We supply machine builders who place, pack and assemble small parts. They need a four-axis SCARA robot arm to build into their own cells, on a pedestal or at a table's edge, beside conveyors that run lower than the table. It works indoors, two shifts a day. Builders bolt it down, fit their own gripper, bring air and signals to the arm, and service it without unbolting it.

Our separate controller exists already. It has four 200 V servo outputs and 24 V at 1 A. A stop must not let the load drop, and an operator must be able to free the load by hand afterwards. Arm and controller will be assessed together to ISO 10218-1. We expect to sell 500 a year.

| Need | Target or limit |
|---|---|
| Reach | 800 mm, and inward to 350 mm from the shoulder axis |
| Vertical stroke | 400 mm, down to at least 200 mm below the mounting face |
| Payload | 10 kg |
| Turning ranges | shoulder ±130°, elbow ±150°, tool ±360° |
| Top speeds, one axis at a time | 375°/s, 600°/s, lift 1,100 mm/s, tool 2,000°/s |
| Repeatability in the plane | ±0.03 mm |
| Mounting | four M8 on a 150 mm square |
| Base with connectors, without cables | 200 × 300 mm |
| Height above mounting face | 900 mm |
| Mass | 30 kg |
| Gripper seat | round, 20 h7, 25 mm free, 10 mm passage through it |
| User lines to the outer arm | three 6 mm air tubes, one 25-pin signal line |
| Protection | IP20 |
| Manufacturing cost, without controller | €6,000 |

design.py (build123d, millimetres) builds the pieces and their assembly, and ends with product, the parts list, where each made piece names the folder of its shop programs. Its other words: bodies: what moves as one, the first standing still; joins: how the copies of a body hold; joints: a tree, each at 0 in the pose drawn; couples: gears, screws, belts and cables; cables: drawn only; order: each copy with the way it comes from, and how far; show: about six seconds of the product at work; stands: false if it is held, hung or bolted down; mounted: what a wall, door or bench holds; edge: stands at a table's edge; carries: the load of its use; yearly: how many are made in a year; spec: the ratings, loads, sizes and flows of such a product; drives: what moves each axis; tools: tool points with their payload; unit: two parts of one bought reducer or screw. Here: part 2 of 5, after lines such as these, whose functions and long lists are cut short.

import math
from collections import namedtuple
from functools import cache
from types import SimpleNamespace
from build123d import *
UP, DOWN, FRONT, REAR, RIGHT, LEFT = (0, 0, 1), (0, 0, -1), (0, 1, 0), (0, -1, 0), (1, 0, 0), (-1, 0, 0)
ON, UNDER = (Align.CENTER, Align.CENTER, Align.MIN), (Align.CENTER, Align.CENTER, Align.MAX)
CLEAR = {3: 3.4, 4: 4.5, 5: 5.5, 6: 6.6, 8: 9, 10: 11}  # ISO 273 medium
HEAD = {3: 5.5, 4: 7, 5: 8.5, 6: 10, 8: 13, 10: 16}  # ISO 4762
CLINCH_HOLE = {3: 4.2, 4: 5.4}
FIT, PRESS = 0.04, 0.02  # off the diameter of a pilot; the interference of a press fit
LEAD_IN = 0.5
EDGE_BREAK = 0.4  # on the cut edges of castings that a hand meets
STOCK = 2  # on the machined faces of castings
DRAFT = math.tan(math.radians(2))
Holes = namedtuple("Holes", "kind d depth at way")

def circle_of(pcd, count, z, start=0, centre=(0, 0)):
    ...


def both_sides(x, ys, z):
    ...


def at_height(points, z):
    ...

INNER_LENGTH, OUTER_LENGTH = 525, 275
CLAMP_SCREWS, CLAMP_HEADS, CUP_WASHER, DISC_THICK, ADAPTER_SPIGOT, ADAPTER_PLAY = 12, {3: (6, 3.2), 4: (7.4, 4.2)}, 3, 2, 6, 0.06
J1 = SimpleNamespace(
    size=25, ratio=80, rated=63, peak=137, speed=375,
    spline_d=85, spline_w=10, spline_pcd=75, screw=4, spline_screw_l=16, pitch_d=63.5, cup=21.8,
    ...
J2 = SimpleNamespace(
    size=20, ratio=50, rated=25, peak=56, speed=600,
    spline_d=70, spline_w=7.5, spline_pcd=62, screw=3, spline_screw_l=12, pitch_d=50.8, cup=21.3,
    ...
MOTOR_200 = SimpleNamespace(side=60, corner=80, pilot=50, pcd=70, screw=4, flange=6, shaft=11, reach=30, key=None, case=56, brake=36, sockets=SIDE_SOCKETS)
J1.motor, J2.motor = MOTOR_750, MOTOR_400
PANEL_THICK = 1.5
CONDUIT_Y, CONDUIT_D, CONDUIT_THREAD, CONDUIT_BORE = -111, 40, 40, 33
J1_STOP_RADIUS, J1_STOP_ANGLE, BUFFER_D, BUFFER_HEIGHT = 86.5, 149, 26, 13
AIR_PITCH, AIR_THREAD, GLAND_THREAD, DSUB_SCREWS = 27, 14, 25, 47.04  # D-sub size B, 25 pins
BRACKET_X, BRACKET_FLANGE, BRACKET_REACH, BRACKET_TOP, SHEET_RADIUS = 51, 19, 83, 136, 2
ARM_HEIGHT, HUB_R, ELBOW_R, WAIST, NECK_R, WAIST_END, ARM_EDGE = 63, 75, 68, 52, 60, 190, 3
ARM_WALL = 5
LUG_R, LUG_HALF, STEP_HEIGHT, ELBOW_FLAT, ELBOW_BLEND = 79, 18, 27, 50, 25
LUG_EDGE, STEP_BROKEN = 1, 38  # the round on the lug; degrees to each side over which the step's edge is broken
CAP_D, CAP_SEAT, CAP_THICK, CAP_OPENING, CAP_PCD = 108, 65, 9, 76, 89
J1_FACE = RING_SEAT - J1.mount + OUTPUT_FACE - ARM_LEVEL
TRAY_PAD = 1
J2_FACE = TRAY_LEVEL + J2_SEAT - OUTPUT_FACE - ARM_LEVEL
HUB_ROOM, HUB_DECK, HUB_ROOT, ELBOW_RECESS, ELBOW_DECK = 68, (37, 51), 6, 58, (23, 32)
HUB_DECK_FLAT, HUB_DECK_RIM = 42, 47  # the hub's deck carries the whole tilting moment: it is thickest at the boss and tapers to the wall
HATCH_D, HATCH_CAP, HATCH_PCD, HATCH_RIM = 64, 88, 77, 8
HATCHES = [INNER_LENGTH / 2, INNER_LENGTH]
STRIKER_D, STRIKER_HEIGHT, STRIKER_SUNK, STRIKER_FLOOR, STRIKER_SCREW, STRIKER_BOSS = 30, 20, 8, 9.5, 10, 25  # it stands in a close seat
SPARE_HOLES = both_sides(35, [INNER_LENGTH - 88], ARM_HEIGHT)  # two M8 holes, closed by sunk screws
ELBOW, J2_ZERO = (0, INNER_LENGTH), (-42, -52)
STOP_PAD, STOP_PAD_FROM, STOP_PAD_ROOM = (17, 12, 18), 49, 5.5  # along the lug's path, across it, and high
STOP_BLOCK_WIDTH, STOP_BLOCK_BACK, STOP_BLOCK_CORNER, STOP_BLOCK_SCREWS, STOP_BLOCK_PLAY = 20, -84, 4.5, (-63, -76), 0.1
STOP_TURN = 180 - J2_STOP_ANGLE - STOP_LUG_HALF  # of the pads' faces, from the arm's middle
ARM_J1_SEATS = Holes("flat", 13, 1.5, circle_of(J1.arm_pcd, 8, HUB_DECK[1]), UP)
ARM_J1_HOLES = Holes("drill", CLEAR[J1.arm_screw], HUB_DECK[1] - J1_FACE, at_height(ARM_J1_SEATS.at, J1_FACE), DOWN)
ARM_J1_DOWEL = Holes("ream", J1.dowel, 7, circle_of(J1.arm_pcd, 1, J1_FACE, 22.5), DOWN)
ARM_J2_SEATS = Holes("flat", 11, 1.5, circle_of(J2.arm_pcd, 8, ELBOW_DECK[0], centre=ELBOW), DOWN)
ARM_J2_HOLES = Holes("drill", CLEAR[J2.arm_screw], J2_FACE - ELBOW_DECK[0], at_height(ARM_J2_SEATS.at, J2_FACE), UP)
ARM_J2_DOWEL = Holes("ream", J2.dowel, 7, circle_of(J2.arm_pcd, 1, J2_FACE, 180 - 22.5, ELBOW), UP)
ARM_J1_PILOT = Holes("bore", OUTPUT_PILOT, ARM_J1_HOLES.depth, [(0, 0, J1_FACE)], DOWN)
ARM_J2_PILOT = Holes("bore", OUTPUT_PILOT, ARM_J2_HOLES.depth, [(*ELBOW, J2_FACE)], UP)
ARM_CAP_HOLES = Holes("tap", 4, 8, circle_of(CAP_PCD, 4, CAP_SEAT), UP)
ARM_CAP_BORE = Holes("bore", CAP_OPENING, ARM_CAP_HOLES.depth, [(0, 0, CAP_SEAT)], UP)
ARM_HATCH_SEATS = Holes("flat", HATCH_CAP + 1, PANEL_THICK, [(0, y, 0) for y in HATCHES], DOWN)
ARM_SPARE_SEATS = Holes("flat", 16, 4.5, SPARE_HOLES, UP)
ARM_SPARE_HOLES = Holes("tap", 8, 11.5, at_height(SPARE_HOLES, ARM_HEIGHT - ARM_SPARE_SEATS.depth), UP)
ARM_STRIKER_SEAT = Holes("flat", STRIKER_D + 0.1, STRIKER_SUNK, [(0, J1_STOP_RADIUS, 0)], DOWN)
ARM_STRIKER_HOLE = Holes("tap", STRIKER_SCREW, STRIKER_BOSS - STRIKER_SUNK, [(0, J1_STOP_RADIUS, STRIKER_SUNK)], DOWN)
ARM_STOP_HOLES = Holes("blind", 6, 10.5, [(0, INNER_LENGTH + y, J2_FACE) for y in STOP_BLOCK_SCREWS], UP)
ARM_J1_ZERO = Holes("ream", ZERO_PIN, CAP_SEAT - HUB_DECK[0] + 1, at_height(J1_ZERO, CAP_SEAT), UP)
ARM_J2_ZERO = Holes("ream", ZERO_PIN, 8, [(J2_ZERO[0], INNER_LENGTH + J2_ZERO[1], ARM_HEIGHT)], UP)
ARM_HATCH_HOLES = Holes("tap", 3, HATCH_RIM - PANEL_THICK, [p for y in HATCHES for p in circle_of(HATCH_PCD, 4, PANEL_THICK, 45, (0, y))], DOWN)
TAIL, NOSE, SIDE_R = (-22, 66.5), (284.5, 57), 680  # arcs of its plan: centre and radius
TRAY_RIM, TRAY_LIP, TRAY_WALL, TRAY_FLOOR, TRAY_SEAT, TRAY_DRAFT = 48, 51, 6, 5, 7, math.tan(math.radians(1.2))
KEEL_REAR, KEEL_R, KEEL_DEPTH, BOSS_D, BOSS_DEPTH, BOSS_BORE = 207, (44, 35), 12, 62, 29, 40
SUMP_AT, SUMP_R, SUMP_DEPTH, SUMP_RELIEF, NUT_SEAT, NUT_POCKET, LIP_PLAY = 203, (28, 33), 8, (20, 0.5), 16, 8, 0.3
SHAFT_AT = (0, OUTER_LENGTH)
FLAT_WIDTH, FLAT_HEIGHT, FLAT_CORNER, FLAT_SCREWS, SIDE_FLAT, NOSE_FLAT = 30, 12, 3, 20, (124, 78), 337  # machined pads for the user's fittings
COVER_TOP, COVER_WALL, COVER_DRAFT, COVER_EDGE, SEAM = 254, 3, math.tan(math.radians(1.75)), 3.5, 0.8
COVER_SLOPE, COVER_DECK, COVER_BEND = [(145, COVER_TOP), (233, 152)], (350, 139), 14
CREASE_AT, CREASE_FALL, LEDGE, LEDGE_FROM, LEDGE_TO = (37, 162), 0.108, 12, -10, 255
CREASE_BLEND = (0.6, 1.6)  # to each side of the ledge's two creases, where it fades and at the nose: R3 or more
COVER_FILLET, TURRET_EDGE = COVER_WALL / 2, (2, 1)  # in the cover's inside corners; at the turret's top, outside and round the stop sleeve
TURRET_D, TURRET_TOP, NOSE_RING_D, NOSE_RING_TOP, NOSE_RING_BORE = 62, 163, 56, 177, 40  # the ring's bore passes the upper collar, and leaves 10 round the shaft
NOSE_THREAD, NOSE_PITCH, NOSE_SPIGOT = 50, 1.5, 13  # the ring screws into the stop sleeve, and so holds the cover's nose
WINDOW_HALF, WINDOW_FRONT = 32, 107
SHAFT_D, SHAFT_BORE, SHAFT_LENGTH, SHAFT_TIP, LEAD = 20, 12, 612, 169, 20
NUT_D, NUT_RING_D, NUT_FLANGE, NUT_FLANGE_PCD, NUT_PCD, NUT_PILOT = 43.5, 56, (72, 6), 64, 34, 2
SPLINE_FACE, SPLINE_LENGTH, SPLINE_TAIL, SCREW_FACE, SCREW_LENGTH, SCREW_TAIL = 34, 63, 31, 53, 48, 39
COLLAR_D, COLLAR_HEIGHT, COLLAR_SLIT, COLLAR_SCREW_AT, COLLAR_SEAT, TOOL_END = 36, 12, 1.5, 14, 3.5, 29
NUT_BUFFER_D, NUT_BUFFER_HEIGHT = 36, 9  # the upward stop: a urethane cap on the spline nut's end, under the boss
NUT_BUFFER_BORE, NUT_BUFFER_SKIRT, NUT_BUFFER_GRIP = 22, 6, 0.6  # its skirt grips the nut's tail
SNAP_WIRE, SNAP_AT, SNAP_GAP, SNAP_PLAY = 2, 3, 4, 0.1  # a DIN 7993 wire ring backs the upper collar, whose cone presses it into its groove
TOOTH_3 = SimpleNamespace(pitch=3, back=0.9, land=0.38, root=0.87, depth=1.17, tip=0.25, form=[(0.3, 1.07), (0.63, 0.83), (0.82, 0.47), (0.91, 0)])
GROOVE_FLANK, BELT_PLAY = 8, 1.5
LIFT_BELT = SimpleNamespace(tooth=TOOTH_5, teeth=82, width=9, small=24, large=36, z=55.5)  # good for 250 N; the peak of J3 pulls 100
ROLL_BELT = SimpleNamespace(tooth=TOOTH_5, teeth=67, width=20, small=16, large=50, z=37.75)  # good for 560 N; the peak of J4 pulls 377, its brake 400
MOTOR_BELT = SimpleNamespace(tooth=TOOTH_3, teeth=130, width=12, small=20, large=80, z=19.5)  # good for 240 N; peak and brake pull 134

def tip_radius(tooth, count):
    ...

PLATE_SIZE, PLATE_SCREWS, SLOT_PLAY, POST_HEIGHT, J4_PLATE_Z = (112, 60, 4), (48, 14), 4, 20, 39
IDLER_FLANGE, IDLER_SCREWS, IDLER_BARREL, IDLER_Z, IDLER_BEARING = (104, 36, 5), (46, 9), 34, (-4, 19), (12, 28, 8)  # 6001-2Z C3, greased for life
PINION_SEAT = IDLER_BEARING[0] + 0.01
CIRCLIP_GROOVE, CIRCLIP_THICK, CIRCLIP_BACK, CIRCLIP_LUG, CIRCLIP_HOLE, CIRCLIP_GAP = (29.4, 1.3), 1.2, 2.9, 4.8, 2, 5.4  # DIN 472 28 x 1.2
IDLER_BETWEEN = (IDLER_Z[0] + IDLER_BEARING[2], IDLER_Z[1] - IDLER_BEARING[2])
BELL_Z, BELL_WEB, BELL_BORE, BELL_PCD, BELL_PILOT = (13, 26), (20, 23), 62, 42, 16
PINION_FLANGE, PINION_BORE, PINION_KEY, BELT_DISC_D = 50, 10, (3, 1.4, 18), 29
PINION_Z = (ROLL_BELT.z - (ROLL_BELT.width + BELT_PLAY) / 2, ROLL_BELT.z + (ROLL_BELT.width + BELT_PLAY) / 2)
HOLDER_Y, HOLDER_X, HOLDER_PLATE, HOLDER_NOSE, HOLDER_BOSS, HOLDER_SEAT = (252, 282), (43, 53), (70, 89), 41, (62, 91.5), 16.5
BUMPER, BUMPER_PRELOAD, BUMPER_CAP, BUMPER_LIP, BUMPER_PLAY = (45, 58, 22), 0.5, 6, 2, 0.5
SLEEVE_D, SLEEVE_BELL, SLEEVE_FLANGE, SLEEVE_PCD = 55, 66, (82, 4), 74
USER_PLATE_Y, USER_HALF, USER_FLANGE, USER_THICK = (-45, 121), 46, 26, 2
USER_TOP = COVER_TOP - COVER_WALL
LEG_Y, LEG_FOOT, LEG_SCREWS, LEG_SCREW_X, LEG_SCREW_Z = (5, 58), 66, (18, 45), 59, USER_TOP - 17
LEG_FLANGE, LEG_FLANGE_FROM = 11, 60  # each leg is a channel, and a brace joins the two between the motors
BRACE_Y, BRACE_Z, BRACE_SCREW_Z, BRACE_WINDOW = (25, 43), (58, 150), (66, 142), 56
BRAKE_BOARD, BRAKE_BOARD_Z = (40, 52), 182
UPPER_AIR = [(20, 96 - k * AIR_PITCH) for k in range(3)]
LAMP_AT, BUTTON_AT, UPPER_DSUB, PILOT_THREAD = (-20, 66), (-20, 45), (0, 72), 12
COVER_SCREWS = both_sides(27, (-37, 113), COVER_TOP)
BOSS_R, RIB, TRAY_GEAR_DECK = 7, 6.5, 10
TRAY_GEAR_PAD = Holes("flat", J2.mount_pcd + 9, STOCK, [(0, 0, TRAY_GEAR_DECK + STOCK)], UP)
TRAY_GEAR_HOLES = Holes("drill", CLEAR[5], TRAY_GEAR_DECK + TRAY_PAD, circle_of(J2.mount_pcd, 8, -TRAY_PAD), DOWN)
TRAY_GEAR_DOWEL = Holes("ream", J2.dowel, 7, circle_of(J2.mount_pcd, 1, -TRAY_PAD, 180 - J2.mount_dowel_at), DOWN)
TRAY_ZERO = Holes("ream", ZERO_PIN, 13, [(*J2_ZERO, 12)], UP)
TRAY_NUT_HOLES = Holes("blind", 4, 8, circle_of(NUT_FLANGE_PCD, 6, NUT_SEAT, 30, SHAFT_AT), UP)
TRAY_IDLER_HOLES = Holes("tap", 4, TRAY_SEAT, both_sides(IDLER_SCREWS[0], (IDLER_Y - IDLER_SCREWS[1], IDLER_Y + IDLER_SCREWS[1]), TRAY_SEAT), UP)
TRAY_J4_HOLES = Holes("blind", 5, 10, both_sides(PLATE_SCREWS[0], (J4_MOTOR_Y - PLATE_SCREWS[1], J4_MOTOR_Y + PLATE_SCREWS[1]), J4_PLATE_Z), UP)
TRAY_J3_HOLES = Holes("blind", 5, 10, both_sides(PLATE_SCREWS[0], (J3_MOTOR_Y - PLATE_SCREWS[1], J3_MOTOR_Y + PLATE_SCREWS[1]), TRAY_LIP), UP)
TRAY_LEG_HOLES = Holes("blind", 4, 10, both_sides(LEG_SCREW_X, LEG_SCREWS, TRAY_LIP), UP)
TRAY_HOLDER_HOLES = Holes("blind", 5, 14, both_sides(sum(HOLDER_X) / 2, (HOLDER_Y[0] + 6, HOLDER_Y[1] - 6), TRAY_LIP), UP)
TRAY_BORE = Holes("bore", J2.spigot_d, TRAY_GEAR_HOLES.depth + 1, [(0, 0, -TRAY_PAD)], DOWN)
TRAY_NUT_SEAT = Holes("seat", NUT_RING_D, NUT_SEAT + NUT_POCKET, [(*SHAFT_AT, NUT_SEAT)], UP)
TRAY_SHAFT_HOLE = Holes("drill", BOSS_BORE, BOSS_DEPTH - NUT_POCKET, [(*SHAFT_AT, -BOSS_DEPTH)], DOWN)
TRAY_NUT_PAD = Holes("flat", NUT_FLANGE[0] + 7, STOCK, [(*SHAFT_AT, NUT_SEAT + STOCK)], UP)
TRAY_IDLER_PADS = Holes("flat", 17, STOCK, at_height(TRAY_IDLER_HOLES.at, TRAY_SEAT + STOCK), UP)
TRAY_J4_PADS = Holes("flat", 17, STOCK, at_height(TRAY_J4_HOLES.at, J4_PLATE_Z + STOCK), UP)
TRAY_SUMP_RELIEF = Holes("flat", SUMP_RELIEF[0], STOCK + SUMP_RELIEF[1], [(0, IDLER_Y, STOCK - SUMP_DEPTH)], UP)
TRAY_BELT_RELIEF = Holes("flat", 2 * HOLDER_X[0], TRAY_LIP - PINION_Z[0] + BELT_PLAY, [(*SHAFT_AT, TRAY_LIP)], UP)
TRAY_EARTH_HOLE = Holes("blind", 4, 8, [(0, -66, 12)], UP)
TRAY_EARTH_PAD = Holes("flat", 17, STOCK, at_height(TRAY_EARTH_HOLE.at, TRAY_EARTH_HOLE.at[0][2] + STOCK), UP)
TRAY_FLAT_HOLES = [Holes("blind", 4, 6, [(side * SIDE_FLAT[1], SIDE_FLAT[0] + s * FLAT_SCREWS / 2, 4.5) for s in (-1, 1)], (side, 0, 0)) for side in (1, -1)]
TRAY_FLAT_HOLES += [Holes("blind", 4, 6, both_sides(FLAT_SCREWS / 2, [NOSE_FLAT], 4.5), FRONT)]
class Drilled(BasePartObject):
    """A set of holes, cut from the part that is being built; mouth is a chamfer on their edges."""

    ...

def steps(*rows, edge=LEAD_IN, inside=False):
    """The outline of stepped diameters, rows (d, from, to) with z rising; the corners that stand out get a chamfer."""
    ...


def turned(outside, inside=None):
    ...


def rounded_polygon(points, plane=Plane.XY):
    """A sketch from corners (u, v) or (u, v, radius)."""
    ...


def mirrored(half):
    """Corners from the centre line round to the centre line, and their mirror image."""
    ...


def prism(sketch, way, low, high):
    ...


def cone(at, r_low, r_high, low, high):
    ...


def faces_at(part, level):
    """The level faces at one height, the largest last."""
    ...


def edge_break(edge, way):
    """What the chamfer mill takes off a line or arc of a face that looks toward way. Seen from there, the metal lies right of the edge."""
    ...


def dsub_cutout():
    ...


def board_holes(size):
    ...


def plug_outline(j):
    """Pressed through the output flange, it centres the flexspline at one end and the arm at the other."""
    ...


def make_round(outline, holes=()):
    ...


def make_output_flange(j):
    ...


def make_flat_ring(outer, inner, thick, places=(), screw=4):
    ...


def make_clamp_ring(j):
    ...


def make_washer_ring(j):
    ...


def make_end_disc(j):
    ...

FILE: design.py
def make_j2_output_flange():
    return make_output_flange(J2)


def make_j1_centring_plug():
    return make_round(plug_outline(J1))


def make_j2_centring_plug():
    return make_round(plug_outline(J2))


def make_j1_clamp_ring():
    return make_clamp_ring(J1)


def make_j2_clamp_ring():
    return make_clamp_ring(J2)


def make_j1_washer_ring():
    return make_washer_ring(J1)


def make_j2_washer_ring():
    return make_washer_ring(J2)


def make_j1_end_disc():
    return make_end_disc(J1)


def make_j2_end_disc():
    return make_end_disc(J2)


# ================================================================ inner arm
def arc_about(centre, radius, start, end):
    """From one direction to another, in degrees."""
    return Edge.make_three_point_arc(*[(centre[0] + radius * math.cos(t), centre[1] + radius * math.sin(t)) for t in map(math.radians, (start, (start + end) / 2, end))])


def arm_plan(inset, z):
    """Hub, neck, a straight waist, and a long hollow flank that widens to the elbow."""
    neck = (WAIST + NECK_R, math.sqrt((HUB_R + NECK_R) ** 2 - (WAIST + NECK_R) ** 2))
    run = INNER_LENGTH - WAIST_END
    flank = (WAIST**2 + run**2 - ELBOW_R**2) / (2 * (ELBOW_R - WAIST))
    a, b = math.degrees(math.atan2(neck[1], neck[0])), math.degrees(math.atan2(run, WAIST + flank))
    right = [arc_about(neck, NECK_R + inset, 180 + a, 180), Edge.make_line((WAIST - inset, neck[1]), (WAIST - inset, WAIST_END)), arc_about((WAIST + flank, WAIST_END), flank + inset, 180, 180 - b)]
    ends = [arc_about((0, 0), HUB_R - inset, -180 - a, a), arc_about(ELBOW, ELBOW_R - inset, -b, 180 + b)]
    return Pos(0, 0, z) * Face(Wire([ends[0], *right, ends[1], *[e.mirror(Plane.YZ) for e in right[::-1]]]))


def elbow_tip(inset, z=0):
    """What the flat under the elbow's tip takes away; its ends blend into the flanks."""
    turn = math.asin((ELBOW_FLAT - ELBOW_BLEND) / (ELBOW_R - ELBOW_BLEND))
    y = ELBOW_FLAT - inset
    x = (ELBOW_R - inset - y * math.sin(turn)) / math.cos(turn)
    run_out = (x + ELBOW_BLEND * math.sin(turn), y - ELBOW_BLEND * math.cos(turn))
    return Pos(*ELBOW, z) * rounded_polygon(mirrored([(x, y, ELBOW_BLEND - inset), run_out, (run_out[0], ELBOW_R + 2)]))


def by_stop_pad(behind, radius):
    """A place about the elbow's axis: so far behind the right pad's face, and so far out along it."""
    return tuple(Vector(-behind, -radius).rotate(Axis.Z, STOP_TURN))[:2]


def stop_pocket():
    """It opens into the elbow's recess: a close seat for the block, and a bay for each pad."""
    half, bay, turn = (STOP_BLOCK_WIDTH + STOP_BLOCK_PLAY) / 2, STOP_PAD_FROM + STOP_PAD[1] + STOP_PAD_ROOM, math.radians(STOP_TURN)
    mouth = by_stop_pad((bay * math.sin(turn) - half) / math.cos(turn), bay)
    corners = [(half, STOP_BLOCK_BACK - STOP_BLOCK_PLAY, STOP_BLOCK_CORNER), mouth, (*by_stop_pad(0, bay), STOP_BLOCK_CORNER), by_stop_pad(0, J2.barrel_d / 2)]
    return Pos(*ELBOW) * rounded_polygon(mirrored(corners))


def hub_lug(inset, z):
    return rounded_polygon(mirrored([(LUG_HALF - inset, inset - LUG_R + 1, 3), (LUG_HALF - inset, 10 - HUB_R)]), Plane.XY.offset(z))


def step_lip():
    """The edge over the elbow's flat, as far as the chamfer mill has room."""
    return Pos(0, 0, STEP_HEIGHT) * arc_about(ELBOW, ELBOW_R - STEP_HEIGHT * DRAFT, 90 - STEP_BROKEN, 90 + STEP_BROKEN)


@cache
def arm_blank():
    """The outside of the inner arm as cast, parted at its underside, which carries machining stock."""
    top = CAP_SEAT + STOCK
    with BuildPart() as blank:
        loft([arm_plan(z * DRAFT, z) for z in (-STOCK, ARM_HEIGHT)], ruled=True)
        fillet(blank.edges().group_by(Axis.Z)[-1], ARM_EDGE)
        revolve(turned([(CAP_D / 2 + 5, ARM_HEIGHT), (CAP_D / 2 + 1, CAP_SEAT), (CAP_D / 2 + 0.5, top)]), Axis.Z)  # the cap's seat
        lug = Solid.make_loft([hub_lug(0, -STOCK).wire(), hub_lug(1, STEP_HEIGHT).wire()], True)
        add(lug.fillet(LUG_EDGE, lug.edges().group_by(Axis.Z)[-1]))
        boss, floor, wall = J2.bearing[0] / 2 + 4.5, ELBOW_DECK[1], ELBOW_RECESS - STOCK  # the elbow's recess, and in it the boss for the output flange
        recess = [(0, J2_FACE + STOCK), (boss, J2_FACE + STOCK), (boss + 0.5, floor, 2), (wall - 1, floor, 3), (wall, ARM_HEIGHT), (wall, top), (0, top)]
        revolve(rounded_polygon(recess, Plane.XZ.offset(-INNER_LENGTH)), Axis((*ELBOW, 0), UP), mode=Mode.SUBTRACT)
    return blank.part


def stop_boss():
    """The metal round the pocket of the elbow's stop."""
    bay = STOP_PAD_FROM + STOP_PAD[1] + STOP_PAD_ROOM + ARM_WALL
    corners = [(STOP_BLOCK_WIDTH / 2 + ARM_WALL, STOP_BLOCK_BACK - ARM_WALL, 6), (*by_stop_pad(-2 * ARM_WALL, bay), 6), by_stop_pad(-2 * ARM_WALL, ELBOW_RECESS)]
    return prism(Pos(*ELBOW) * rounded_polygon(mirrored(corners)), UP, ELBOW_DECK[0], ARM_HEIGHT)


@cache
def arm_cores(prints=3):
    """The hollow of the beam, and the room under the hub; each with its prints."""
    w, roof, below = ARM_WALL, ARM_HEIGHT - ARM_WALL, STOCK + prints
    with BuildPart() as beam:
        loft([arm_plan(w + w * DRAFT, w), arm_plan(w + roof * DRAFT, roof)], ruled=True)
        fillet(beam.edges().group_by(Axis.Z)[0] + beam.edges().group_by(Axis.Z)[-1], 3)
        rim = [(HUB_R - 1, HUB_DECK_RIM + 4), (HUB_ROOM + 1, HUB_DECK_RIM + 4), (HUB_ROOM - 3, HUB_DECK_RIM, HUB_ROOT)]  # it sweeps up into the wall
        deck = Solid.revolve(rounded_polygon([(0, 0), (HUB_R + 1, 0), *rim, (HUB_DECK_FLAT, HUB_DECK[1]), (0, HUB_DECK[1])], Plane.XZ).face(), 360, Axis.Z)
        solid = [prism(elbow_tip(w), UP, 0, ELBOW_DECK[1]), deck, cone(ELBOW, ELBOW_R, ELBOW_R - 1, ELBOW_DECK[0], ARM_HEIGHT),
                 cone((0, 0), CAP_PCD / 2 + 8, CAP_PCD / 2 + 10, CAP_SEAT - ARM_CAP_HOLES.depth, ARM_HEIGHT), cone((0, J1_STOP_RADIUS - 3), 27, 19, 0, STRIKER_BOSS),
                 stop_boss(), cone(ARM_J2_ZERO.at[0], 6, 8, ARM_HEIGHT - 14, ARM_HEIGHT),
                 *[cone(p, 9, 13, ARM_HEIGHT - 16, ARM_HEIGHT) for p in SPARE_HOLES], *[cone((0, y), HATCH_CAP / 2 + 2, HATCH_CAP / 2 - 1, 0, HATCH_RIM) for y in HATCHES]]
        for each in solid:  # decks, bosses and rims that stand into the hollow
            add(each, mode=Mode.SUBTRACT)
        with Locations((0, 0, HUB_DECK[1])):
            Cylinder(CAP_OPENING / 2 - STOCK, CAP_SEAT + STOCK + prints - HUB_DECK[1], align=ON)
        with Locations(*[(0, y, -below) for y in HATCHES]):
            Cylinder(HATCH_D / 2, below + 2 * HATCH_RIM, align=ON)
    boss, face = J1.bearing[0] / 2 + 4.5, J1_FACE - STOCK
    with BuildPart() as hub:
        room = [(0, -below), (HUB_ROOM + 1, -below), (HUB_ROOM, HUB_DECK[0], 4), (boss + 0.5, HUB_DECK[0], HUB_ROOT), (boss, face), (0, face)]
        revolve(rounded_polygon(room, Plane.XZ), Axis.Z)
    return beam.part, hub.part


def make_inner_arm():
    with BuildPart() as arm:
        add(arm_blank())
        for core in arm_cores():
            add(core, mode=Mode.SUBTRACT)
        split(bisect_by=Plane.XY, keep=Keep.TOP)  # the milled underside, to which both output seats are parallel
        for at, d, z, align in (((0, 0), CAP_D + 20, CAP_SEAT, ON), ((0, 0), J1.bearing[1], J1_FACE, UNDER), (ELBOW, J2.bearing[1], J2_FACE, ON)):  # milled seats
            with Locations((*at, z)):
                Cylinder(d / 2, 2 * STOCK, align=align, mode=Mode.SUBTRACT)
        with BuildSketch(Plane((*ELBOW, J2_FACE - STOCK))):  # the wall of the recess is milled as far down as the stop lug runs
            Circle(ELBOW_RECESS)
            Circle(J2.bearing[1] / 2, mode=Mode.SUBTRACT)
        extrude(amount=ARM_HEIGHT, mode=Mode.SUBTRACT)
        add(prism(stop_pocket(), UP, J2_FACE, CAP_SEAT), mode=Mode.SUBTRACT)
        underside = lambda: faces_at(arm, 0)[-1]
        chamfer(underside().outer_wire().edges().filter_by_position(Axis.Y, -HUB_ROOM, math.inf), EDGE_BREAK)  # its edge is broken along the flanks,
        chamfer(underside().outer_wire().edges().sort_by(Axis.Y)[0], EDGE_BREAK)  # round the lug,
        chamfer(underside().inner_wires().sort_by(Axis.Y)[0].edges(), EDGE_BREAK)  # and at the mouth of the hub
        loft([elbow_tip(EDGE_BREAK, 0), elbow_tip(0, EDGE_BREAK)], ruled=True, mode=Mode.SUBTRACT)
        add(prism(elbow_tip(0), UP, 0, STEP_HEIGHT), mode=Mode.SUBTRACT)
        add(edge_break(step_lip(), DOWN), mode=Mode.SUBTRACT)
        chamfer(faces_at(arm, ARM_HEIGHT)[-1].inner_wires().sort_by(Axis.Y)[-1].edges(), EDGE_BREAK)  # round the recess and the stop's pocket
        for holes in (ARM_J1_PILOT, ARM_J1_SEATS, ARM_J1_HOLES, ARM_J1_DOWEL, ARM_J2_PILOT, ARM_J2_SEATS, ARM_J2_HOLES, ARM_J2_DOWEL, ARM_CAP_BORE, ARM_CAP_HOLES,
                      ARM_SPARE_HOLES, ARM_STRIKER_HOLE, ARM_STOP_HOLES, ARM_J1_ZERO, ARM_J2_ZERO, ARM_HATCH_HOLES):
            Drilled(holes)
        for holes in (ARM_SPARE_SEATS, ARM_STRIKER_SEAT, ARM_HATCH_SEATS):
            Drilled(holes, EDGE_BREAK)
    return arm.part


CAP_HOLES = Holes("drill", CLEAR[4], CAP_THICK, at_height(ARM_CAP_HOLES.at, CAP_THICK), UP)
CAP_OUTLINE = ([*steps((CAP_OPENING - 0.2, -3, 0), (CAP_D, 0, CAP_THICK))[:-2], (CAP_D / 2, CAP_THICK - 2), (CAP_D / 2 - 2, CAP_THICK)],
               [(CAP_OPENING / 2 - 4, -3), (CAP_OPENING / 2 - 4, CAP_THICK - 4), (0, CAP_THICK - 4), (0, CAP_THICK)])
STRIKER_OUTLINE = (steps((STRIKER_D, 0, STRIKER_HEIGHT)), steps((CLEAR[STRIKER_SCREW], 0, STRIKER_FLOOR), (HEAD[STRIKER_SCREW] + 1, STRIKER_FLOOR, STRIKER_HEIGHT), edge=0, inside=True))
STOP_BLOCK_SEATS = Holes("flat", 11, 7, [(0, y, STOP_PAD[2]) for y in STOP_BLOCK_SCREWS], UP)
STOP_BLOCK_HOLES = Holes("drill", CLEAR[6], STOP_PAD[2] - STOP_BLOCK_SEATS.depth, at_height(STOP_BLOCK_SEATS.at, STOP_PAD[2] - STOP_BLOCK_SEATS.depth), UP)


def make_shoulder_cap():
    return make_round(CAP_OUTLINE, [CAP_HOLES])


def make_striker():
    return make_round(STRIKER_OUTLINE)


def stop_block_plan():
    """About the elbow's axis. Each flank lies a pad's length behind the lug's face as they meet."""
    half, turn = STOP_BLOCK_WIDTH / 2, math.radians(STOP_TURN)
    shoulder = by_stop_pad(STOP_PAD[0], (half + STOP_PAD[0] * math.cos(turn)) / math.sin(turn))
    return rounded_polygon(mirrored([(half, STOP_BLOCK_BACK, STOP_BLOCK_CORNER), shoulder, by_stop_pad(STOP_PAD[0], STOP_PAD_FROM)]))


def make_stop_block():
    with BuildPart() as block:
        extrude(stop_block_plan(), STOP_PAD[2], dir=UP)
        Drilled(STOP_BLOCK_SEATS)
        Drilled(STOP_BLOCK_HOLES)
    return block.part


def make_hatch_cap():
    return make_flat_ring(HATCH_CAP, 0, PANEL_THICK, circle_of(HATCH_PCD, 4, 0, 45), 3)


# ================================================================ outer arm
def outer_arcs():
    """The plan of the outer arm as four tangent arcs, anticlockwise: centre, radius, from and to in degrees."""
    (y0, r0), (y1, r1) = TAIL, NOSE
    y = ((SIDE_R - r0) ** 2 - (SIDE_R - r1) ** 2 + y1**2 - y0**2) / (2 * (y1 - y0))
    x = math.sqrt((SIDE_R - r0) ** 2 - (y - y0) ** 2)
    a, b = (math.degrees(math.atan2(end - y, x)) for end in (y0, y1))
    return [((0, y0), r0, -180 - a, a), ((-x, y), SIDE_R, a, b), ((0, y1), r1, b, 180 - b), ((x, y), SIDE_R, 180 - b, 180 - a)]


def outer_plan(inset, z):
    return Pos(0, 0, z) * Face(Wire([arc_about(centre, r - inset, a, b) for centre, r, a, b in outer_arcs()]))


def tray_inset(z):
    return (TRAY_RIM - z) * TRAY_DRAFT


TRAY_TOP = TRAY_LIP + STOCK


@cache
def tray_outside():
    with BuildPart() as outside:
        loft([outer_plan(tray_inset(0), 0), outer_plan(tray_inset(TRAY_TOP), TRAY_TOP)], ruled=True)
        fillet(outside.edges().group_by(Axis.Z)[0], 2)
        for r, z in zip(KEEL_R, (0, -KEEL_DEPTH)):
            with BuildSketch(Plane((0, (KEEL_REAR + OUTER_LENGTH) / 2, z))):
                SlotCenterToCenter(OUTER_LENGTH - KEEL_REAR, 2 * r, rotation=90)
        loft(ruled=True)
        add(cone(SHAFT_AT, BOSS_D / 2 - 0.3, BOSS_D / 2 + 0.3, -BOSS_DEPTH, -KEEL_DEPTH))
        fillet(outside.edges().group_by(Axis.Z)[0], 2)
        add(cone((0, 0), J2.flange_d / 2, J2.flange_d / 2 + 0.2, -TRAY_PAD - STOCK, 0))
    return outside.part


def tray_ribs():
    """Bosses for the motor plates, the holder and the legs, each tied to the wall by a rib."""
    ribs = []
    for holes in (TRAY_J4_HOLES, TRAY_J3_HOLES, TRAY_LEG_HOLES):
        for x, y, z in holes.at:
            top, grow = z + STOCK, z * DRAFT
            blade = lambda half, at: Face(Wire.make_polygon([(x, y - half, at), (x * 1.8, y - half, at), (x * 1.8, y + half, at), (x, y + half, at)]))
            height = min(top, J4_PLATE_Z - 3) if holes is not TRAY_LEG_HOLES else top
            half = BOSS_R - 1 if holes is TRAY_LEG_HOLES else RIB / 2
            ribs += [cone((x, y), BOSS_R - 1 + grow, BOSS_R - 0.9, 0, top), Solid.make_loft([blade(half + grow / 2, 0).outer_wire(), blade(half - 1, height).outer_wire()], True)]
    for side in (1, -1):
        sections = []
        for grow, z in ((1.5, 0), (0, TRAY_TOP + 1)):
            inner, outer, rear, front = side * (HOLDER_X[0] - grow), side * 80, HOLDER_Y[0] - grow, HOLDER_Y[1] + grow
            sections.append(rounded_polygon([(inner, rear, 4), (outer, rear), (outer, front), (inner, front, 4)], Plane.XY.offset(z)).wire())
        ribs.append(Solid.make_loft(sections, True))
    return ribs


@cache
def tray_room(prints=1):
    """The room inside the tray as cast, with the rough bores."""
    pad_top, top = TRAY_SEAT + STOCK, TRAY_TOP + prints
    with BuildPart() as room:
        loft([outer_plan(TRAY_WALL + tray_inset(TRAY_FLOOR), TRAY_FLOOR), outer_plan(TRAY_WALL + tray_inset(TRAY_TOP), TRAY_TOP)], ruled=True)
        fillet(room.edges().group_by(Axis.Z)[0], 3)
        pads = [cone((0, 0), 59, 57, 0, TRAY_GEAR_DECK + STOCK), cone(SHAFT_AT, 38, 37, 0, NUT_SEAT + STOCK), *[cone(p, 8.5, 7, 0, pad_top) for p in TRAY_IDLER_HOLES.at],
                cone(TRAY_EARTH_PAD.at[0], 9.5, 7, 0, TRAY_EARTH_PAD.at[0][2]), cone(J2_ZERO, 7, 6, 0, TRAY_ZERO.at[0][2])]
        for holes in TRAY_FLAT_HOLES:  # metal behind the tapped flats
            pads += [cone(tuple(Vector(p) - Vector(holes.way) * 6.5), 5.5, 4.8, 0, 10) for p in holes.at]
        for each in pads + tray_ribs():
            add(each, mode=Mode.SUBTRACT)
        add(cone((0, SUMP_AT), *SUMP_R, -SUMP_DEPTH, TRAY_FLOOR + 0.5))
        add(cone((0, 0), J2.spigot_d / 2 - STOCK - 0.5, J2.spigot_d / 2 - STOCK, -TRAY_PAD - STOCK, TRAY_GEAR_DECK + 2 * STOCK))
        add(cone(SHAFT_AT, NUT_RING_D / 2 - STOCK - 0.7, NUT_RING_D / 2 - STOCK, STOCK - NUT_POCKET, NUT_SEAT + 2 * STOCK))
        add(cone(SHAFT_AT, BOSS_BORE / 2 - STOCK - 0.7, BOSS_BORE / 2 - STOCK, -BOSS_DEPTH, 0))
    return room.part


def flat_plane(holes):
    """On a flat for the user's fittings, in the middle of its lower edge."""
    middle = (Vector(holes.at[0]) + Vector(holes.at[1])) / 2
    return Plane((middle.X, middle.Y, 0), x_dir=Vector(UP).cross(Vector(holes.way)), z_dir=holes.way)


def flat_foot(holes):
    return flat_plane(holes) * Edge.make_line((-FLAT_WIDTH / 2, 0), (FLAT_WIDTH / 2, 0))


def flat_mouth(holes, grow, lift=None):
    """The outline of a flat, grown on all sides: on the flat itself, or lifted so far off the tray's curved wall."""
    corners = [(FLAT_WIDTH / 2 + grow, side * (FLAT_HEIGHT + grow), FLAT_CORNER + grow) for side in (-1, 1)]
    way, outline = Vector(holes.way), rounded_polygon(mirrored(corners), flat_plane(holes)).wire()
    centre, r, *_ = outer_arcs()[(RIGHT, FRONT, LEFT).index(holes.way) + 1]

    def on_wall(p):
        out = Vector(p.X, p.Y) - Vector(centre)
        return p + way * (math.sqrt((r - tray_inset(p.Z)) ** 2 - out.cross(way).Z ** 2) - out.dot(way) + lift)

    return outline if lift is None else Wire([Edge.make_spline([on_wall(edge @ (k / 4)) for k in range(5)]) for edge in outline.order_edges()])


def make_tray():
    with BuildPart() as tray:
        add(tray_outside())
        add(tray_room(), mode=Mode.SUBTRACT)
        split(bisect_by=Plane.XY.offset(TRAY_LIP), keep=Keep.BOTTOM)
        add(prism(outer_plan(-5, 0) - outer_plan(COVER_WALL + LIP_PLAY, 0), UP, TRAY_RIM, TRAY_TOP), mode=Mode.SUBTRACT)  # the step that the cover sits over
        for level in (TRAY_RIM, TRAY_LIP):  # the edges of step and lip
            chamfer(faces_at(tray, level)[-1].outer_wire().edges(), EDGE_BREAK)
        with Locations((0, 0, -TRAY_PAD)):  # the milled seat of the elbow's gear unit
            Cylinder(J2.flange_d / 2 + 2, 2 * STOCK, align=UNDER, mode=Mode.SUBTRACT)
        for holes in TRAY_FLAT_HOLES:
            with BuildSketch(flat_plane(holes)):
                RectangleRounded(FLAT_WIDTH, 2 * FLAT_HEIGHT, FLAT_CORNER)
            extrude(amount=6, mode=Mode.SUBTRACT)
            bevel = [flat_mouth(holes, -LEAD_IN), *[flat_mouth(holes, grow, grow - EDGE_BREAK) for grow in (-LEAD_IN, 2 * LEAD_IN)], Pos(Vector(holes.way) * 6) * flat_mouth(holes, 2 * LEAD_IN)]
            add(Solid.make_loft(bevel, True), mode=Mode.SUBTRACT)  # its mouth is broken, and so is its foot
            add(edge_break(flat_foot(holes), DOWN), mode=Mode.SUBTRACT)
        for holes in (TRAY_BORE, TRAY_GEAR_PAD, TRAY_GEAR_HOLES, TRAY_GEAR_DOWEL, TRAY_ZERO, TRAY_NUT_PAD, TRAY_NUT_SEAT, TRAY_NUT_HOLES,
                      TRAY_IDLER_PADS, TRAY_IDLER_HOLES, TRAY_J4_PADS, TRAY_J4_HOLES, TRAY_J3_HOLES, TRAY_LEG_HOLES, TRAY_HOLDER_HOLES,
                      TRAY_EARTH_PAD, TRAY_EARTH_HOLE, TRAY_SUMP_RELIEF, TRAY_BELT_RELIEF):
            Drilled(holes)
        for holes in (TRAY_SHAFT_HOLE, *TRAY_FLAT_HOLES):
            Drilled(holes, EDGE_BREAK)
    return tray.part


def cover_shape(wall, bottom):
    """The cover as a solid, or with wall the room inside it: a drafted skirt, a ledge that grows toward the nose, and the stepped top."""
    arcs = [[(Vector(*centre) + (n := Vector(1, 0).rotate(Axis.Z, a + (b - a) * k / 10)) * r, n) for k in range(11)] for centre, r, a, b in outer_arcs()]

    def ledge(y):
        part = min(max((y - LEDGE_FROM) / (LEDGE_TO - LEDGE_FROM), 0), 1)
        return LEDGE * part * part * (3 - 2 * part)

    def rib(p, n):
        """Up the wall at one place of the plan: the rim, three points on the blend of each crease, and the top."""
        wide = ledge(p.Y)
        levels = ((bottom, 0), (crease(p.Y) - 1.5 - 1.1 * wide, 0), (crease(p.Y), wide), (COVER_TOP + 5, wide))
        corners = [p - n * (wall + (z - TRAY_RIM) * COVER_DRAFT + step) + Vector(0, 0, z) for z, step in levels]
        points, reach = corners[:1], CREASE_BLEND[0] + (CREASE_BLEND[1] - CREASE_BLEND[0]) * wide / LEDGE
        for below, corner, above in zip(corners, corners[1:], corners[2:]):
            start, end = (corner + (other - corner).normalized() * reach for other in (below, above))
            points += [start, (start + corner * 2 + end) / 4, end]
        return points + corners[-1:]

    def section(k):
        spot = lambda p, n: rib(p, n)[k]
        way = lambda p, n: (spot(p + Vector(-n.Y, n.X) * 0.01, n) - spot(p, n)).normalized()
        step = lambda arc: (spot(*arc[1]) - spot(*arc[0])).length
        return Wire([Edge.make_spline([spot(*at) for at in arc], [way(*arc[0]) * step(arc), way(*arc[-1]) * step(arc[::-1])], parameters=list(range(11)), scale=False) for arc in arcs])

    crease = lambda y: CREASE_AT[1] - CREASE_FALL * (y - CREASE_AT[0]) - 0.4 * wall
    sections = [section(k) for k in range(8)]
    bands = [Shell.make_loft(run, ruled=len(run) == 2) for run in (sections[:2], sections[1:4], sections[3:5], sections[4:7], sections[6:])]  # skirt, blend, ledge, blend, upper wall
    side = [(-100, 0), (COVER_DECK[0], 0), COVER_DECK, (*COVER_SLOPE[1], COVER_BEND), (*COVER_SLOPE[0], COVER_BEND), (-100, COVER_TOP)]
    with BuildPart() as shape:
        add(Solid(Shell([Face(sections[0]), *[face for band in bands for face in band.faces()], Face(sections[-1])])))
        profile = rounded_polygon(side, Plane.YZ).face()
        add(prism(Face(profile.outer_wire().offset_2d(-wall)) if wall else profile, RIGHT, -100, 100), mode=Mode.INTERSECT)
        tops = ShapeList(f for f in shape.faces() if f.normal_at().Z > 0.5 and abs(f.center().X) < 1 and f.center().Z > crease(f.center().Y) + 3)
        fillet(tops.edges().filter_by(lambda e: sum(e in f.edges() for f in tops) == 1), max(COVER_EDGE - wall, COVER_FILLET))
        foot, top = [(TURRET_D / 2 - wall + (TURRET_TOP - z) * COVER_DRAFT, z) for z in (125, TURRET_TOP - wall)]
        revolve(Pos(*SHAFT_AT) * rounded_polygon([(0, foot[1]), foot, (*top, TURRET_EDGE[bool(wall)]), (0, top[1])], Plane.XZ), Axis((*SHAFT_AT, 0), UP))
        deck = shape.faces().filter_by(GeomType.PLANE).filter_by(lambda f: f.inner_wires())
        fillet(deck[0].inner_wires().edges(), COVER_FILLET + wall)  # the turret's root
    return shape.part

def cover_openings():
    """Window, shaft hole and screw holes, each drafted."""
    slot = lambda grow, z: rounded_polygon(mirrored([(WINDOW_HALF + grow, -WINDOW_HALF - grow, WINDOW_HALF - 1), (WINDOW_HALF + grow, WINDOW_FRONT + grow, 6)]), Plane.XY.offset(z)).wire()
    low, high, hole = COVER_TOP - COVER_WALL, COVER_TOP + 1, NOSE_THREAD / 2 + 0.5
    return [Solid.make_loft([slot(0, low), slot(0.2, high)], True), cone(SHAFT_AT, hole, hole + 0.2, TURRET_TOP - COVER_WALL, TURRET_TOP + 1),
            *[cone(p, CLEAR[4] / 2, CLEAR[4] / 2 + 0.1, low, high) for p in COVER_SCREWS]]


def make_cover():
    with BuildPart() as cover:
        add(cover_shape(0, TRAY_RIM + SEAM))
        add(cover_shape(COVER_WALL, TRAY_RIM - 5), mode=Mode.SUBTRACT)
        add(cover_openings(), mode=Mode.SUBTRACT)
    return cover.part


NOSE_RELIEF = (NOSE_THREAD / 2 - 1.1, TURRET_TOP - 2 * NOSE_PITCH)
NOSE_RING_OUTLINE = ([*steps((NOSE_THREAD, TURRET_TOP - NOSE_SPIGOT, NOSE_RELIEF[1]), edge=1)[:2], (NOSE_THREAD / 2, NOSE_RELIEF[1]), NOSE_RELIEF, (NOSE_RELIEF[0], TURRET_TOP), (NOSE_THREAD / 2, TURRET_TOP),
                      *steps((NOSE_RING_D, TURRET_TOP, NOSE_RING_TOP), edge=0.8)], steps((NOSE_RING_BORE, TURRET_TOP - NOSE_SPIGOT, NOSE_RING_TOP), inside=True))
NOSE_PIN_HOLES = Holes("flat", 4, 5, circle_of((NOSE_RING_D + NOSE_RING_BORE) / 2, 2, NOSE_RING_TOP), UP)  # for a face pin spanner


def make_nose_ring():
    return make_round(NOSE_RING_OUTLINE, [NOSE_PIN_HOLES])


NUT_BUFFER_OUTLINE = (steps((NUT_BUFFER_D, -NUT_BUFFER_HEIGHT, NUT_BUFFER_SKIRT)),
                      steps((NUT_BUFFER_BORE, -NUT_BUFFER_HEIGHT, 0), (SPLINE_TAIL - NUT_BUFFER_GRIP, 0, NUT_BUFFER_SKIRT), inside=True))


def make_nut_buffer():
    return make_round(NUT_BUFFER_OUTLINE)


# ================================================================ belt drives, holder and user plate
def groove_side(tooth, count, inset=0):
    """One side of a groove that lies along +x: the centres of its root and its tip, and where root, flank and tip end."""
    rim, along = tip_radius(tooth, count), Vector(1, 0).rotate(Axis.Z, GROOVE_FLANK)
    across, root = along.rotate(Axis.Z, 90), Vector(rim - tooth.depth + tooth.root, 0)
    start = root + across * (tooth.root + tooth.tip)
    tip = start + along * (math.sqrt(start.dot(along) ** 2 - start.length**2 + (rim - tooth.tip) ** 2) - start.dot(along))
    return root, tip, [root + across * (tooth.root - inset), tip - across * (tooth.tip + inset), tip.normalized() * (rim + inset)]


def grooves(tooth, count, low, high, start=90):
    root, tip, (foot, head, edge) = groove_side(tooth, count)
    other, out = lambda p: Vector(p.X, -p.Y), Vector(1, 0)
    crest = tip + ((head + edge) / 2 - tip).normalized() * tooth.tip
    side = [Edge.make_line(foot, head), Edge.make_three_point_arc(head, crest, edge), Edge.make_line(edge, edge + out)]
    section = Face(Wire([Edge.make_three_point_arc(other(foot), root - out * tooth.root, foot), *side, Edge.make_line(edge + out, other(edge + out)), *[e.mirror(Plane.XZ) for e in side[::-1]]]))
    with BuildPart() as tools:
        with BuildSketch(Plane.XY.offset(low)):
            with PolarLocations(0, count, start):
                add(section)
        extrude(amount=high - low, dir=UP)
    return tools.part


def nut_pulley(belt, face, seat, hollow=None):
    """Piloted on the nut's end, which is z = 0, and screwed to it through a web as thick as seat."""
    outside = steps((2 * tip_radius(belt.tooth, belt.large), *face), edge=0.3)
    web = [(NUT_D + FIT, -NUT_PILOT if hollow else face[0], 0), (SHAFT_D + 2, 0, seat)]
    inside = steps(*[(hollow, face[0], -NUT_PILOT), *web, (hollow, seat, face[1])] if hollow else web, edge=0.3, inside=True)
    return SimpleNamespace(outline=(outside, inside), holes=[Holes("drill", CLEAR[4], seat, circle_of(NUT_PCD, 6, seat), UP)], teeth=(belt.tooth, belt.large, *face))


# The screw pulley is cupped over its nut, and the heads of its screws turn in the hollow of the spline pulley
SPLINE_PULLEY, SCREW_PULLEY = nut_pulley(ROLL_BELT, [z - SPLINE_FACE for z in PINION_Z], 6, 66), nut_pulley(LIFT_BELT, (-8, 3), 3)
CLIP_GROOVE, CLIP_AT = (8, 1.05), IDLER_Z[0] - 0.15  # DIN 6799 clip; it enters under the longest spacer
IDLER_PULLEY = SimpleNamespace(
    outline=(steps((2 * tip_radius(TOOTH_3, MOTOR_BELT.large), *BELL_Z), edge=0.3),
             steps((BELL_BORE, BELL_Z[0], BELL_WEB[0]), (BELL_PILOT, *BELL_WEB), (PINION_FLANGE + 1, BELL_WEB[1], BELL_Z[1]), edge=0.3, inside=True)),
    holes=[Holes("drill", CLEAR[3], BELL_WEB[1] - BELL_WEB[0], circle_of(BELL_PCD, 4, BELL_WEB[0], 45), DOWN)], teeth=(TOOTH_3, MOTOR_BELT.large, *BELL_Z))
PINION_ENDS = (IDLER_Z[0] - 3, PINION_Z[1] - LEAD_IN)  # the top stays under the pinion's face, on which the belt disc presses
PINION_OUTSIDE = steps((PINION_SEAT, PINION_ENDS[0], IDLER_Z[1]), (BELL_PILOT - FIT, IDLER_Z[1], BELL_WEB[1]), (PINION_FLANGE, BELL_WEB[1], BELL_Z[1]),
                       (BELT_DISC_D, BELL_Z[1], PINION_Z[0]), (PINION_BORE, PINION_Z[0], PINION_ENDS[1]), edge=0.3)
PINION_GROOVE = [(PINION_SEAT / 2, CLIP_AT - CLIP_GROOVE[1]), (CLIP_GROOVE[0] / 2, CLIP_AT - CLIP_GROOVE[1]), (CLIP_GROOVE[0] / 2, CLIP_AT), (PINION_SEAT / 2, CLIP_AT)]
PINION_SHAFT = SimpleNamespace(
    outline=(PINION_OUTSIDE[:2] + PINION_GROOVE + PINION_OUTSIDE[2:], None), end=PINION_BORE, key=PINION_KEY, reach=PINION_Z[1],
    holes=[Holes("tap", 3, BELL_Z[1] - BELL_WEB[1], circle_of(BELL_PCD, 4, BELL_Z[1], 45), UP), Holes("blind", 4, 9, [(0, 0, PINION_ENDS[1])], UP)])


def make_toothed(wheel):
    with BuildPart() as pulley:
        add(make_round(wheel.outline, wheel.holes))
        add(grooves(*wheel.teeth), mode=Mode.SUBTRACT)
    return pulley.part


def make_spline_pulley():
    return make_toothed(SPLINE_PULLEY)


def make_screw_pulley():
    return make_toothed(SCREW_PULLEY)


def make_idler_pulley():
    return make_toothed(IDLER_PULLEY)


def make_pinion_shaft():
    with BuildPart() as shaft:
        add(make_round(PINION_SHAFT.outline, PINION_SHAFT.holes))
        add(key_place(PINION_SHAFT) * make_key(PINION_SHAFT), mode=Mode.SUBTRACT)  # DIN 6885 keyway
    return shaft.part


def make_belt_disc():
    return make_flat_ring(BELT_DISC_D, CLEAR[4], DISC_THICK)


IDLER_SLOTS = [p[:2] for p in both_sides(IDLER_SCREWS[0], (-IDLER_SCREWS[1], IDLER_SCREWS[1]), 0)]
IDLER_MOUTHS = [Holes("bore", IDLER_BEARING[1] - PRESS, IDLER_Z[1] - IDLER_Z[0], [(0, 0, z)], way) for z, way in zip(IDLER_Z, (DOWN, UP))]
IDLER_GROOVES = (IDLER_BETWEEN[0], IDLER_BETWEEN[1] - CIRCLIP_GROOVE[1])  # their lower flanks


def make_idler_housing():
    low, high = IDLER_Z
    with BuildPart() as housing:
        with BuildSketch(Plane.XY.offset(TRAY_SEAT)):
            RectangleRounded(*IDLER_FLANGE[:2], 4)
            with Locations(*IDLER_SLOTS):
                SlotCenterToCenter(SLOT_PLAY, CLEAR[4], rotation=90, mode=Mode.SUBTRACT)
        extrude(amount=IDLER_FLANGE[2])
        with Locations((0, 0, low)):
            Cylinder(IDLER_BARREL / 2, high - low, align=ON)
        for holes in IDLER_MOUTHS:
            Drilled(holes)
        with Locations(*[(0, 0, z) for z in IDLER_GROOVES]):
            Cylinder(CIRCLIP_GROOVE[0] / 2, CIRCLIP_GROOVE[1], align=ON, mode=Mode.SUBTRACT)
    return housing.part


# The holder is drawn about the shaft's axis. It has no dowels: it floats 0.25 each way on its four screws, and the shaft lines it up with the spline nut.
HOLDER_PILOT = HOLDER_BOSS[0] - 0.2
HOLDER_SCREWS = Holes("drill", CLEAR[5], HOLDER_PLATE[1] - TRAY_LIP, [(x, y - OUTER_LENGTH, z) for x, y, z in TRAY_HOLDER_HOLES.at], DOWN)
HOLDER_BORE = Holes("seat", NUT_RING_D, HOLDER_SEAT, [(0, 0, HOLDER_PLATE[0])], DOWN)
HOLDER_TAIL_HOLE = Holes("drill", BUMPER[0], HOLDER_BOSS[1] - HOLDER_PLATE[0], HOLDER_BORE.at, DOWN)
HOLDER_NUT_HOLES = Holes("blind", 4, 11.5, circle_of(NUT_FLANGE_PCD, 6, HOLDER_PLATE[0]), DOWN)
HOLDER_SLEEVE_HOLES = Holes("blind", 4, 9.5, circle_of(SLEEVE_PCD, 3, HOLDER_PLATE[1], 30), UP)


def holder_plan():
    with BuildSketch() as plan:
        with Locations((0, sum(HOLDER_Y) / 2 - OUTER_LENGTH)):
            RectangleRounded(2 * HOLDER_X[1], HOLDER_Y[1] - HOLDER_Y[0], 4)
        Circle(HOLDER_NOSE)
        fillet(plan.vertices().filter_by(lambda v: abs(math.hypot(v.X, v.Y) - HOLDER_NOSE) < 0.01 and abs(v.Y) > 1), 9)
    return plan.sketch


def make_nut_holder():
    with BuildPart() as holder:
        add(prism(holder_plan(), UP, TRAY_LIP, HOLDER_PLATE[1]))
        with Locations((0, 0, HOLDER_PLATE[1])):  # the boss centres the stop sleeve
            Cylinder(HOLDER_PILOT / 2, HOLDER_BOSS[1] - HOLDER_PLATE[1], align=ON)
        with Locations((0, 0, HOLDER_PLATE[0])):
            Box(2 * HOLDER_X[0], 4 * HOLDER_NOSE, HOLDER_PLATE[0], align=UNDER, mode=Mode.SUBTRACT)
        for holes in (HOLDER_BORE, HOLDER_TAIL_HOLE, HOLDER_SCREWS, HOLDER_NUT_HOLES, HOLDER_SLEEVE_HOLES):
            Drilled(holes)
    return holder.part


BUMPER_TOP = HOLDER_BOSS[1] + BUMPER[2] - BUMPER_PRELOAD
SLEEVE_SHOULDER = BUMPER_TOP + BUMPER_CAP
SLEEVE_Z = (HOLDER_PLATE[1], HOLDER_PLATE[1] + SLEEVE_FLANGE[1], SLEEVE_SHOULDER + 3, TURRET_TOP - COVER_WALL)
SLEEVE_THREAD = SLEEVE_Z[3] - NOSE_SPIGOT
SLEEVE_BORES = [(HOLDER_BOSS[0], SLEEVE_Z[0], SLEEVE_SHOULDER), (NOSE_THREAD - NOSE_PITCH, SLEEVE_SHOULDER, SLEEVE_THREAD), (NOSE_THREAD, SLEEVE_THREAD, SLEEVE_Z[3])]
SLEEVE_OUTSIDE = steps((SLEEVE_FLANGE[0], *SLEEVE_Z[:2]), (SLEEVE_BELL, *SLEEVE_Z[1:3]), (SLEEVE_D, *SLEEVE_Z[2:]))
BUMPER_CAP_OUTLINE = (steps((HOLDER_BOSS[0] - BUMPER_PLAY, -BUMPER_LIP, BUMPER_CAP)), steps((BUMPER[1] + BUMPER_PLAY, -BUMPER_LIP, 0), (SHAFT_D + 3, 0, BUMPER_CAP), edge=0.3, inside=True))
SLEEVE_HOLES = Holes("drill", CLEAR[4], SLEEVE_FLANGE[1], HOLDER_SLEEVE_HOLES.at, DOWN)


def make_stop_sleeve():
    return make_round((SLEEVE_OUTSIDE, steps(*SLEEVE_BORES, edge=0.3, inside=True)), [SLEEVE_HOLES])


def make_buffer_cap():
    return make_round(BUMPER_CAP_OUTLINE)


PLATE_HOLES = Holes("tap", MOTOR_200.screw, PLATE_SIZE[2], circle_of(MOTOR_200.pcd, 4, PLATE_SIZE[2], 45), UP)


def motor_plate_blank():
    length, width, _ = PLATE_SIZE
    wing, body = PLATE_SCREWS[1] + 8, width / 2 + 2
    with BuildSketch() as plate:
        add(rounded_polygon(mirrored([(body, -width / 2, 3), (body, -wing, 3), (length / 2, -wing, 4), (length / 2, wing, 4), (body, wing, 3), (body, width / 2, 3)])))
        Circle(MOTOR_200.pilot / 2 + 0.15, mode=Mode.SUBTRACT)
        with GridLocations(2 * PLATE_SCREWS[0], 2 * PLATE_SCREWS[1], 2, 2):
            SlotCenterToCenter(SLOT_PLAY, CLEAR[5], rotation=90, mode=Mode.SUBTRACT)
    return plate.sketch


def make_motor_plate():
    with BuildPart() as plate:
        extrude(motor_plate_blank(), PLATE_SIZE[2], dir=UP)
        Drilled(PLATE_HOLES)
    return plate.part


COLLAR_HOLES = [Holes("flat", 7.5, COLLAR_D / 2 - COLLAR_SEAT, [(COLLAR_SCREW_AT, COLLAR_D / 2, COLLAR_HEIGHT / 2)], FRONT),
                Holes("drill", CLEAR[4], COLLAR_SEAT - 1, [(COLLAR_SCREW_AT, COLLAR_SEAT, COLLAR_HEIGHT / 2)], FRONT),
                Holes("tap", 4, 13, [(COLLAR_SCREW_AT, 0, COLLAR_HEIGHT / 2)], FRONT)]
SNAP_SEAT, SNAP_ROOM = COLLAR_HEIGHT - SNAP_AT - 0.7 * SNAP_WIRE, SNAP_WIRE + 2 * SNAP_PLAY  # a cone that bears on the wire, and room for the ring while it is spread
COLLAR_OUTLINE = (steps((COLLAR_D, 0, COLLAR_HEIGHT), edge=0.8),
                  [*steps((SHAFT_D, 0, SNAP_SEAT), inside=True)[:2], (SHAFT_D / 2, SNAP_SEAT), *steps((SHAFT_D + 2 * SNAP_ROOM, SNAP_SEAT + SNAP_ROOM - LEAD_IN, COLLAR_HEIGHT), inside=True)[1:]])


def make_stop_collar():
    with BuildPart() as collar:
        add(make_round(COLLAR_OUTLINE, COLLAR_HOLES))
        Box(COLLAR_D, COLLAR_SLIT, COLLAR_HEIGHT, align=(Align.MIN, Align.CENTER, Align.MIN), mode=Mode.SUBTRACT)
    return collar.part


def user_plate_cutouts():
    with BuildSketch() as cutouts:
        Circle(CONDUIT_THREAD / 2 + 0.25)
        for places, d in ((UPPER_AIR, AIR_THREAD + 0.3), ([LAMP_AT, BUTTON_AT], PILOT_THREAD + 0.2), ([p[:2] for p in COVER_SCREWS], CLINCH_HOLE[4])):
            with Locations(*places):
                Circle(d / 2)
        with Locations(UPPER_DSUB):
            add(dsub_cutout())
    return cutouts.sketch


def make_user_plate():
    x, t, r, top = USER_HALF, USER_THICK, SHEET_RADIUS, USER_TOP
    channel = mirrored([(x, top, r + t), (x, top - USER_FLANGE), (x - t, top - USER_FLANGE), (x - t, top - t, r)])
    with BuildPart() as plate:
        add(prism(rounded_polygon(channel, Plane.XZ), FRONT, *USER_PLATE_Y))
        extrude(Pos(0, 0, top) * user_plate_cutouts(), t, dir=DOWN, mode=Mode.SUBTRACT)
        for way in (RIGHT, LEFT):
            Drilled(Holes("drill", CLINCH_HOLE[4], t, [(way[0] * x, y, LEG_SCREW_Z) for y in LEG_SCREWS], way))
    return plate.part


# The leg is drawn about its own middle; its holes are across and height
LEG_MIDDLE, LEG_TOP = sum(LEG_Y) / 2, LEG_SCREW_Z + 8
LEG_STANDOFFS = [(u, BRAKE_BOARD_Z + v) for u, v in board_holes(BRAKE_BOARD)]
LEG_WINDOW, LEG_WINDOW_Z = (24, 56), sum(BRACE_SCREW_Z) / 2
LEG_HALF = (LEG_Y[1] - LEG_Y[0]) / 2
LEG_WEB = LEG_HALF - SHEET_RADIUS - USER_THICK
LEG_HOLES = [(y - LEG_MIDDLE, LEG_SCREW_Z) for y in LEG_SCREWS] + [(0, z) for z in BRACE_SCREW_Z]


def make_leg():
    x, t, r, z = USER_HALF, USER_THICK, SHEET_RADIUS, TRAY_LIP
    angle = [(x, z, r + t), (LEG_FOOT, z), (LEG_FOOT, z + t), (x + t, z + t, r), (x + t, LEG_TOP), (x, LEG_TOP)]
    flange = [(x, LEG_HALF, r + t), (x + LEG_FLANGE, LEG_HALF), (x + LEG_FLANGE, LEG_HALF - t), (x + t, LEG_HALF - t, r)]
    with BuildPart() as leg:
        add(prism(rounded_polygon(angle, Plane.XZ), FRONT, -LEG_WEB, LEG_WEB))
        add(prism(rounded_polygon(flange + [(u, -v, *radius) for u, v, *radius in flange[::-1]]), UP, LEG_FLANGE_FROM, LEG_TOP))
        Drilled(Holes("drill", CLEAR[4], t, [(LEG_SCREW_X, y - LEG_MIDDLE, z + t) for y in LEG_SCREWS], UP))
        Drilled(Holes("drill", CLEAR[4], t, [(x + t, u, v) for u, v in LEG_HOLES], RIGHT))
        Drilled(Holes("drill", CLINCH_HOLE[3], t, [(x + t, u, v) for u, v in LEG_STANDOFFS], RIGHT))
        with BuildSketch(Plane.YZ.offset(x)):
            with Locations((0, LEG_WINDOW_Z)):
                SlotOverall(LEG_WINDOW[1], LEG_WINDOW[0], rotation=90)
        extrude(amount=t, mode=Mode.SUBTRACT)
    return leg.part


def make_leg_brace():
    x, t, r, (rear, front) = USER_HALF, PANEL_THICK, SHEET_RADIUS, BRACE_Y
    with BuildPart() as brace:
        add(prism(rounded_polygon(mirrored([(x, front, r + t), (x, rear), (x - t, rear), (x - t, front - t, r)])), UP, *BRACE_Z))
        Drilled(Holes("drill", BRACE_WINDOW, t, [(0, front, sum(BRACE_Z) / 2)], FRONT))
        for way in (RIGHT, LEFT):
            Drilled(Holes("drill", CLINCH_HOLE[4], t, [(way[0] * x, LEG_MIDDLE, z) for z in BRACE_SCREW_Z], way))
    return brace.part


# ================================================================ bought parts
def plain(*rows, bore=0):
    """Stepped diameters (d, from, to), as a solid."""
    return Solid.revolve(turned(steps(*rows, edge=0), [(bore / 2, rows[0][1]), (bore / 2, rows[-1][2])] if bore else None), 360, Axis.Z)


def hexagon(flats, low, high):
    return Solid.extrude(Face(Wire.make_polygon(circle_of(flats / math.cos(math.pi / 6), 6, low))), (0, 0, high - low))


@cache
def make_screw(d, length, button=False):
    """ISO 4762, or ISO 7380 with a button head."""
    r, k = (min(0.95 * d, 7), 0.55 * d) if button else (HEAD[d] / 2, d)
    head = [(r, 0), (r, 0.15 * k), (0.9 * r, 0.4 * k), (0.42 * r + 0.2, k)] if button else [(r, 0), (r, 0.9 * k), (0.9 * r, k)]
    with BuildPart() as screw:
        revolve(turned([(0.39 * d, -length), (d / 2, 0.11 * d - length), (d / 2, 0), *head]), Axis.Z)
        add(hexagon({3: 2, 4: 2.5, 8: 5}[d] if button else {3: 2.5, 4: 3, 5: 4, 6: 5, 8: 6, 10: 8}[d], 0.45 * k, k), mode=Mode.SUBTRACT)
    return screw.part


@cache
def make_set_screw(d, length):
    with BuildPart() as screw:
        revolve(turned([(0.39 * d, -length), (d / 2, 0.12 * d - length), (d / 2, 0)]), Axis.Z)
        add(hexagon(d / 2, -d / 2, 0), mode=Mode.SUBTRACT)
    return screw.part


@cache
def make_dowel(d, length):
    return make_round((steps((d, 0, length), edge=0.1 * d), None))
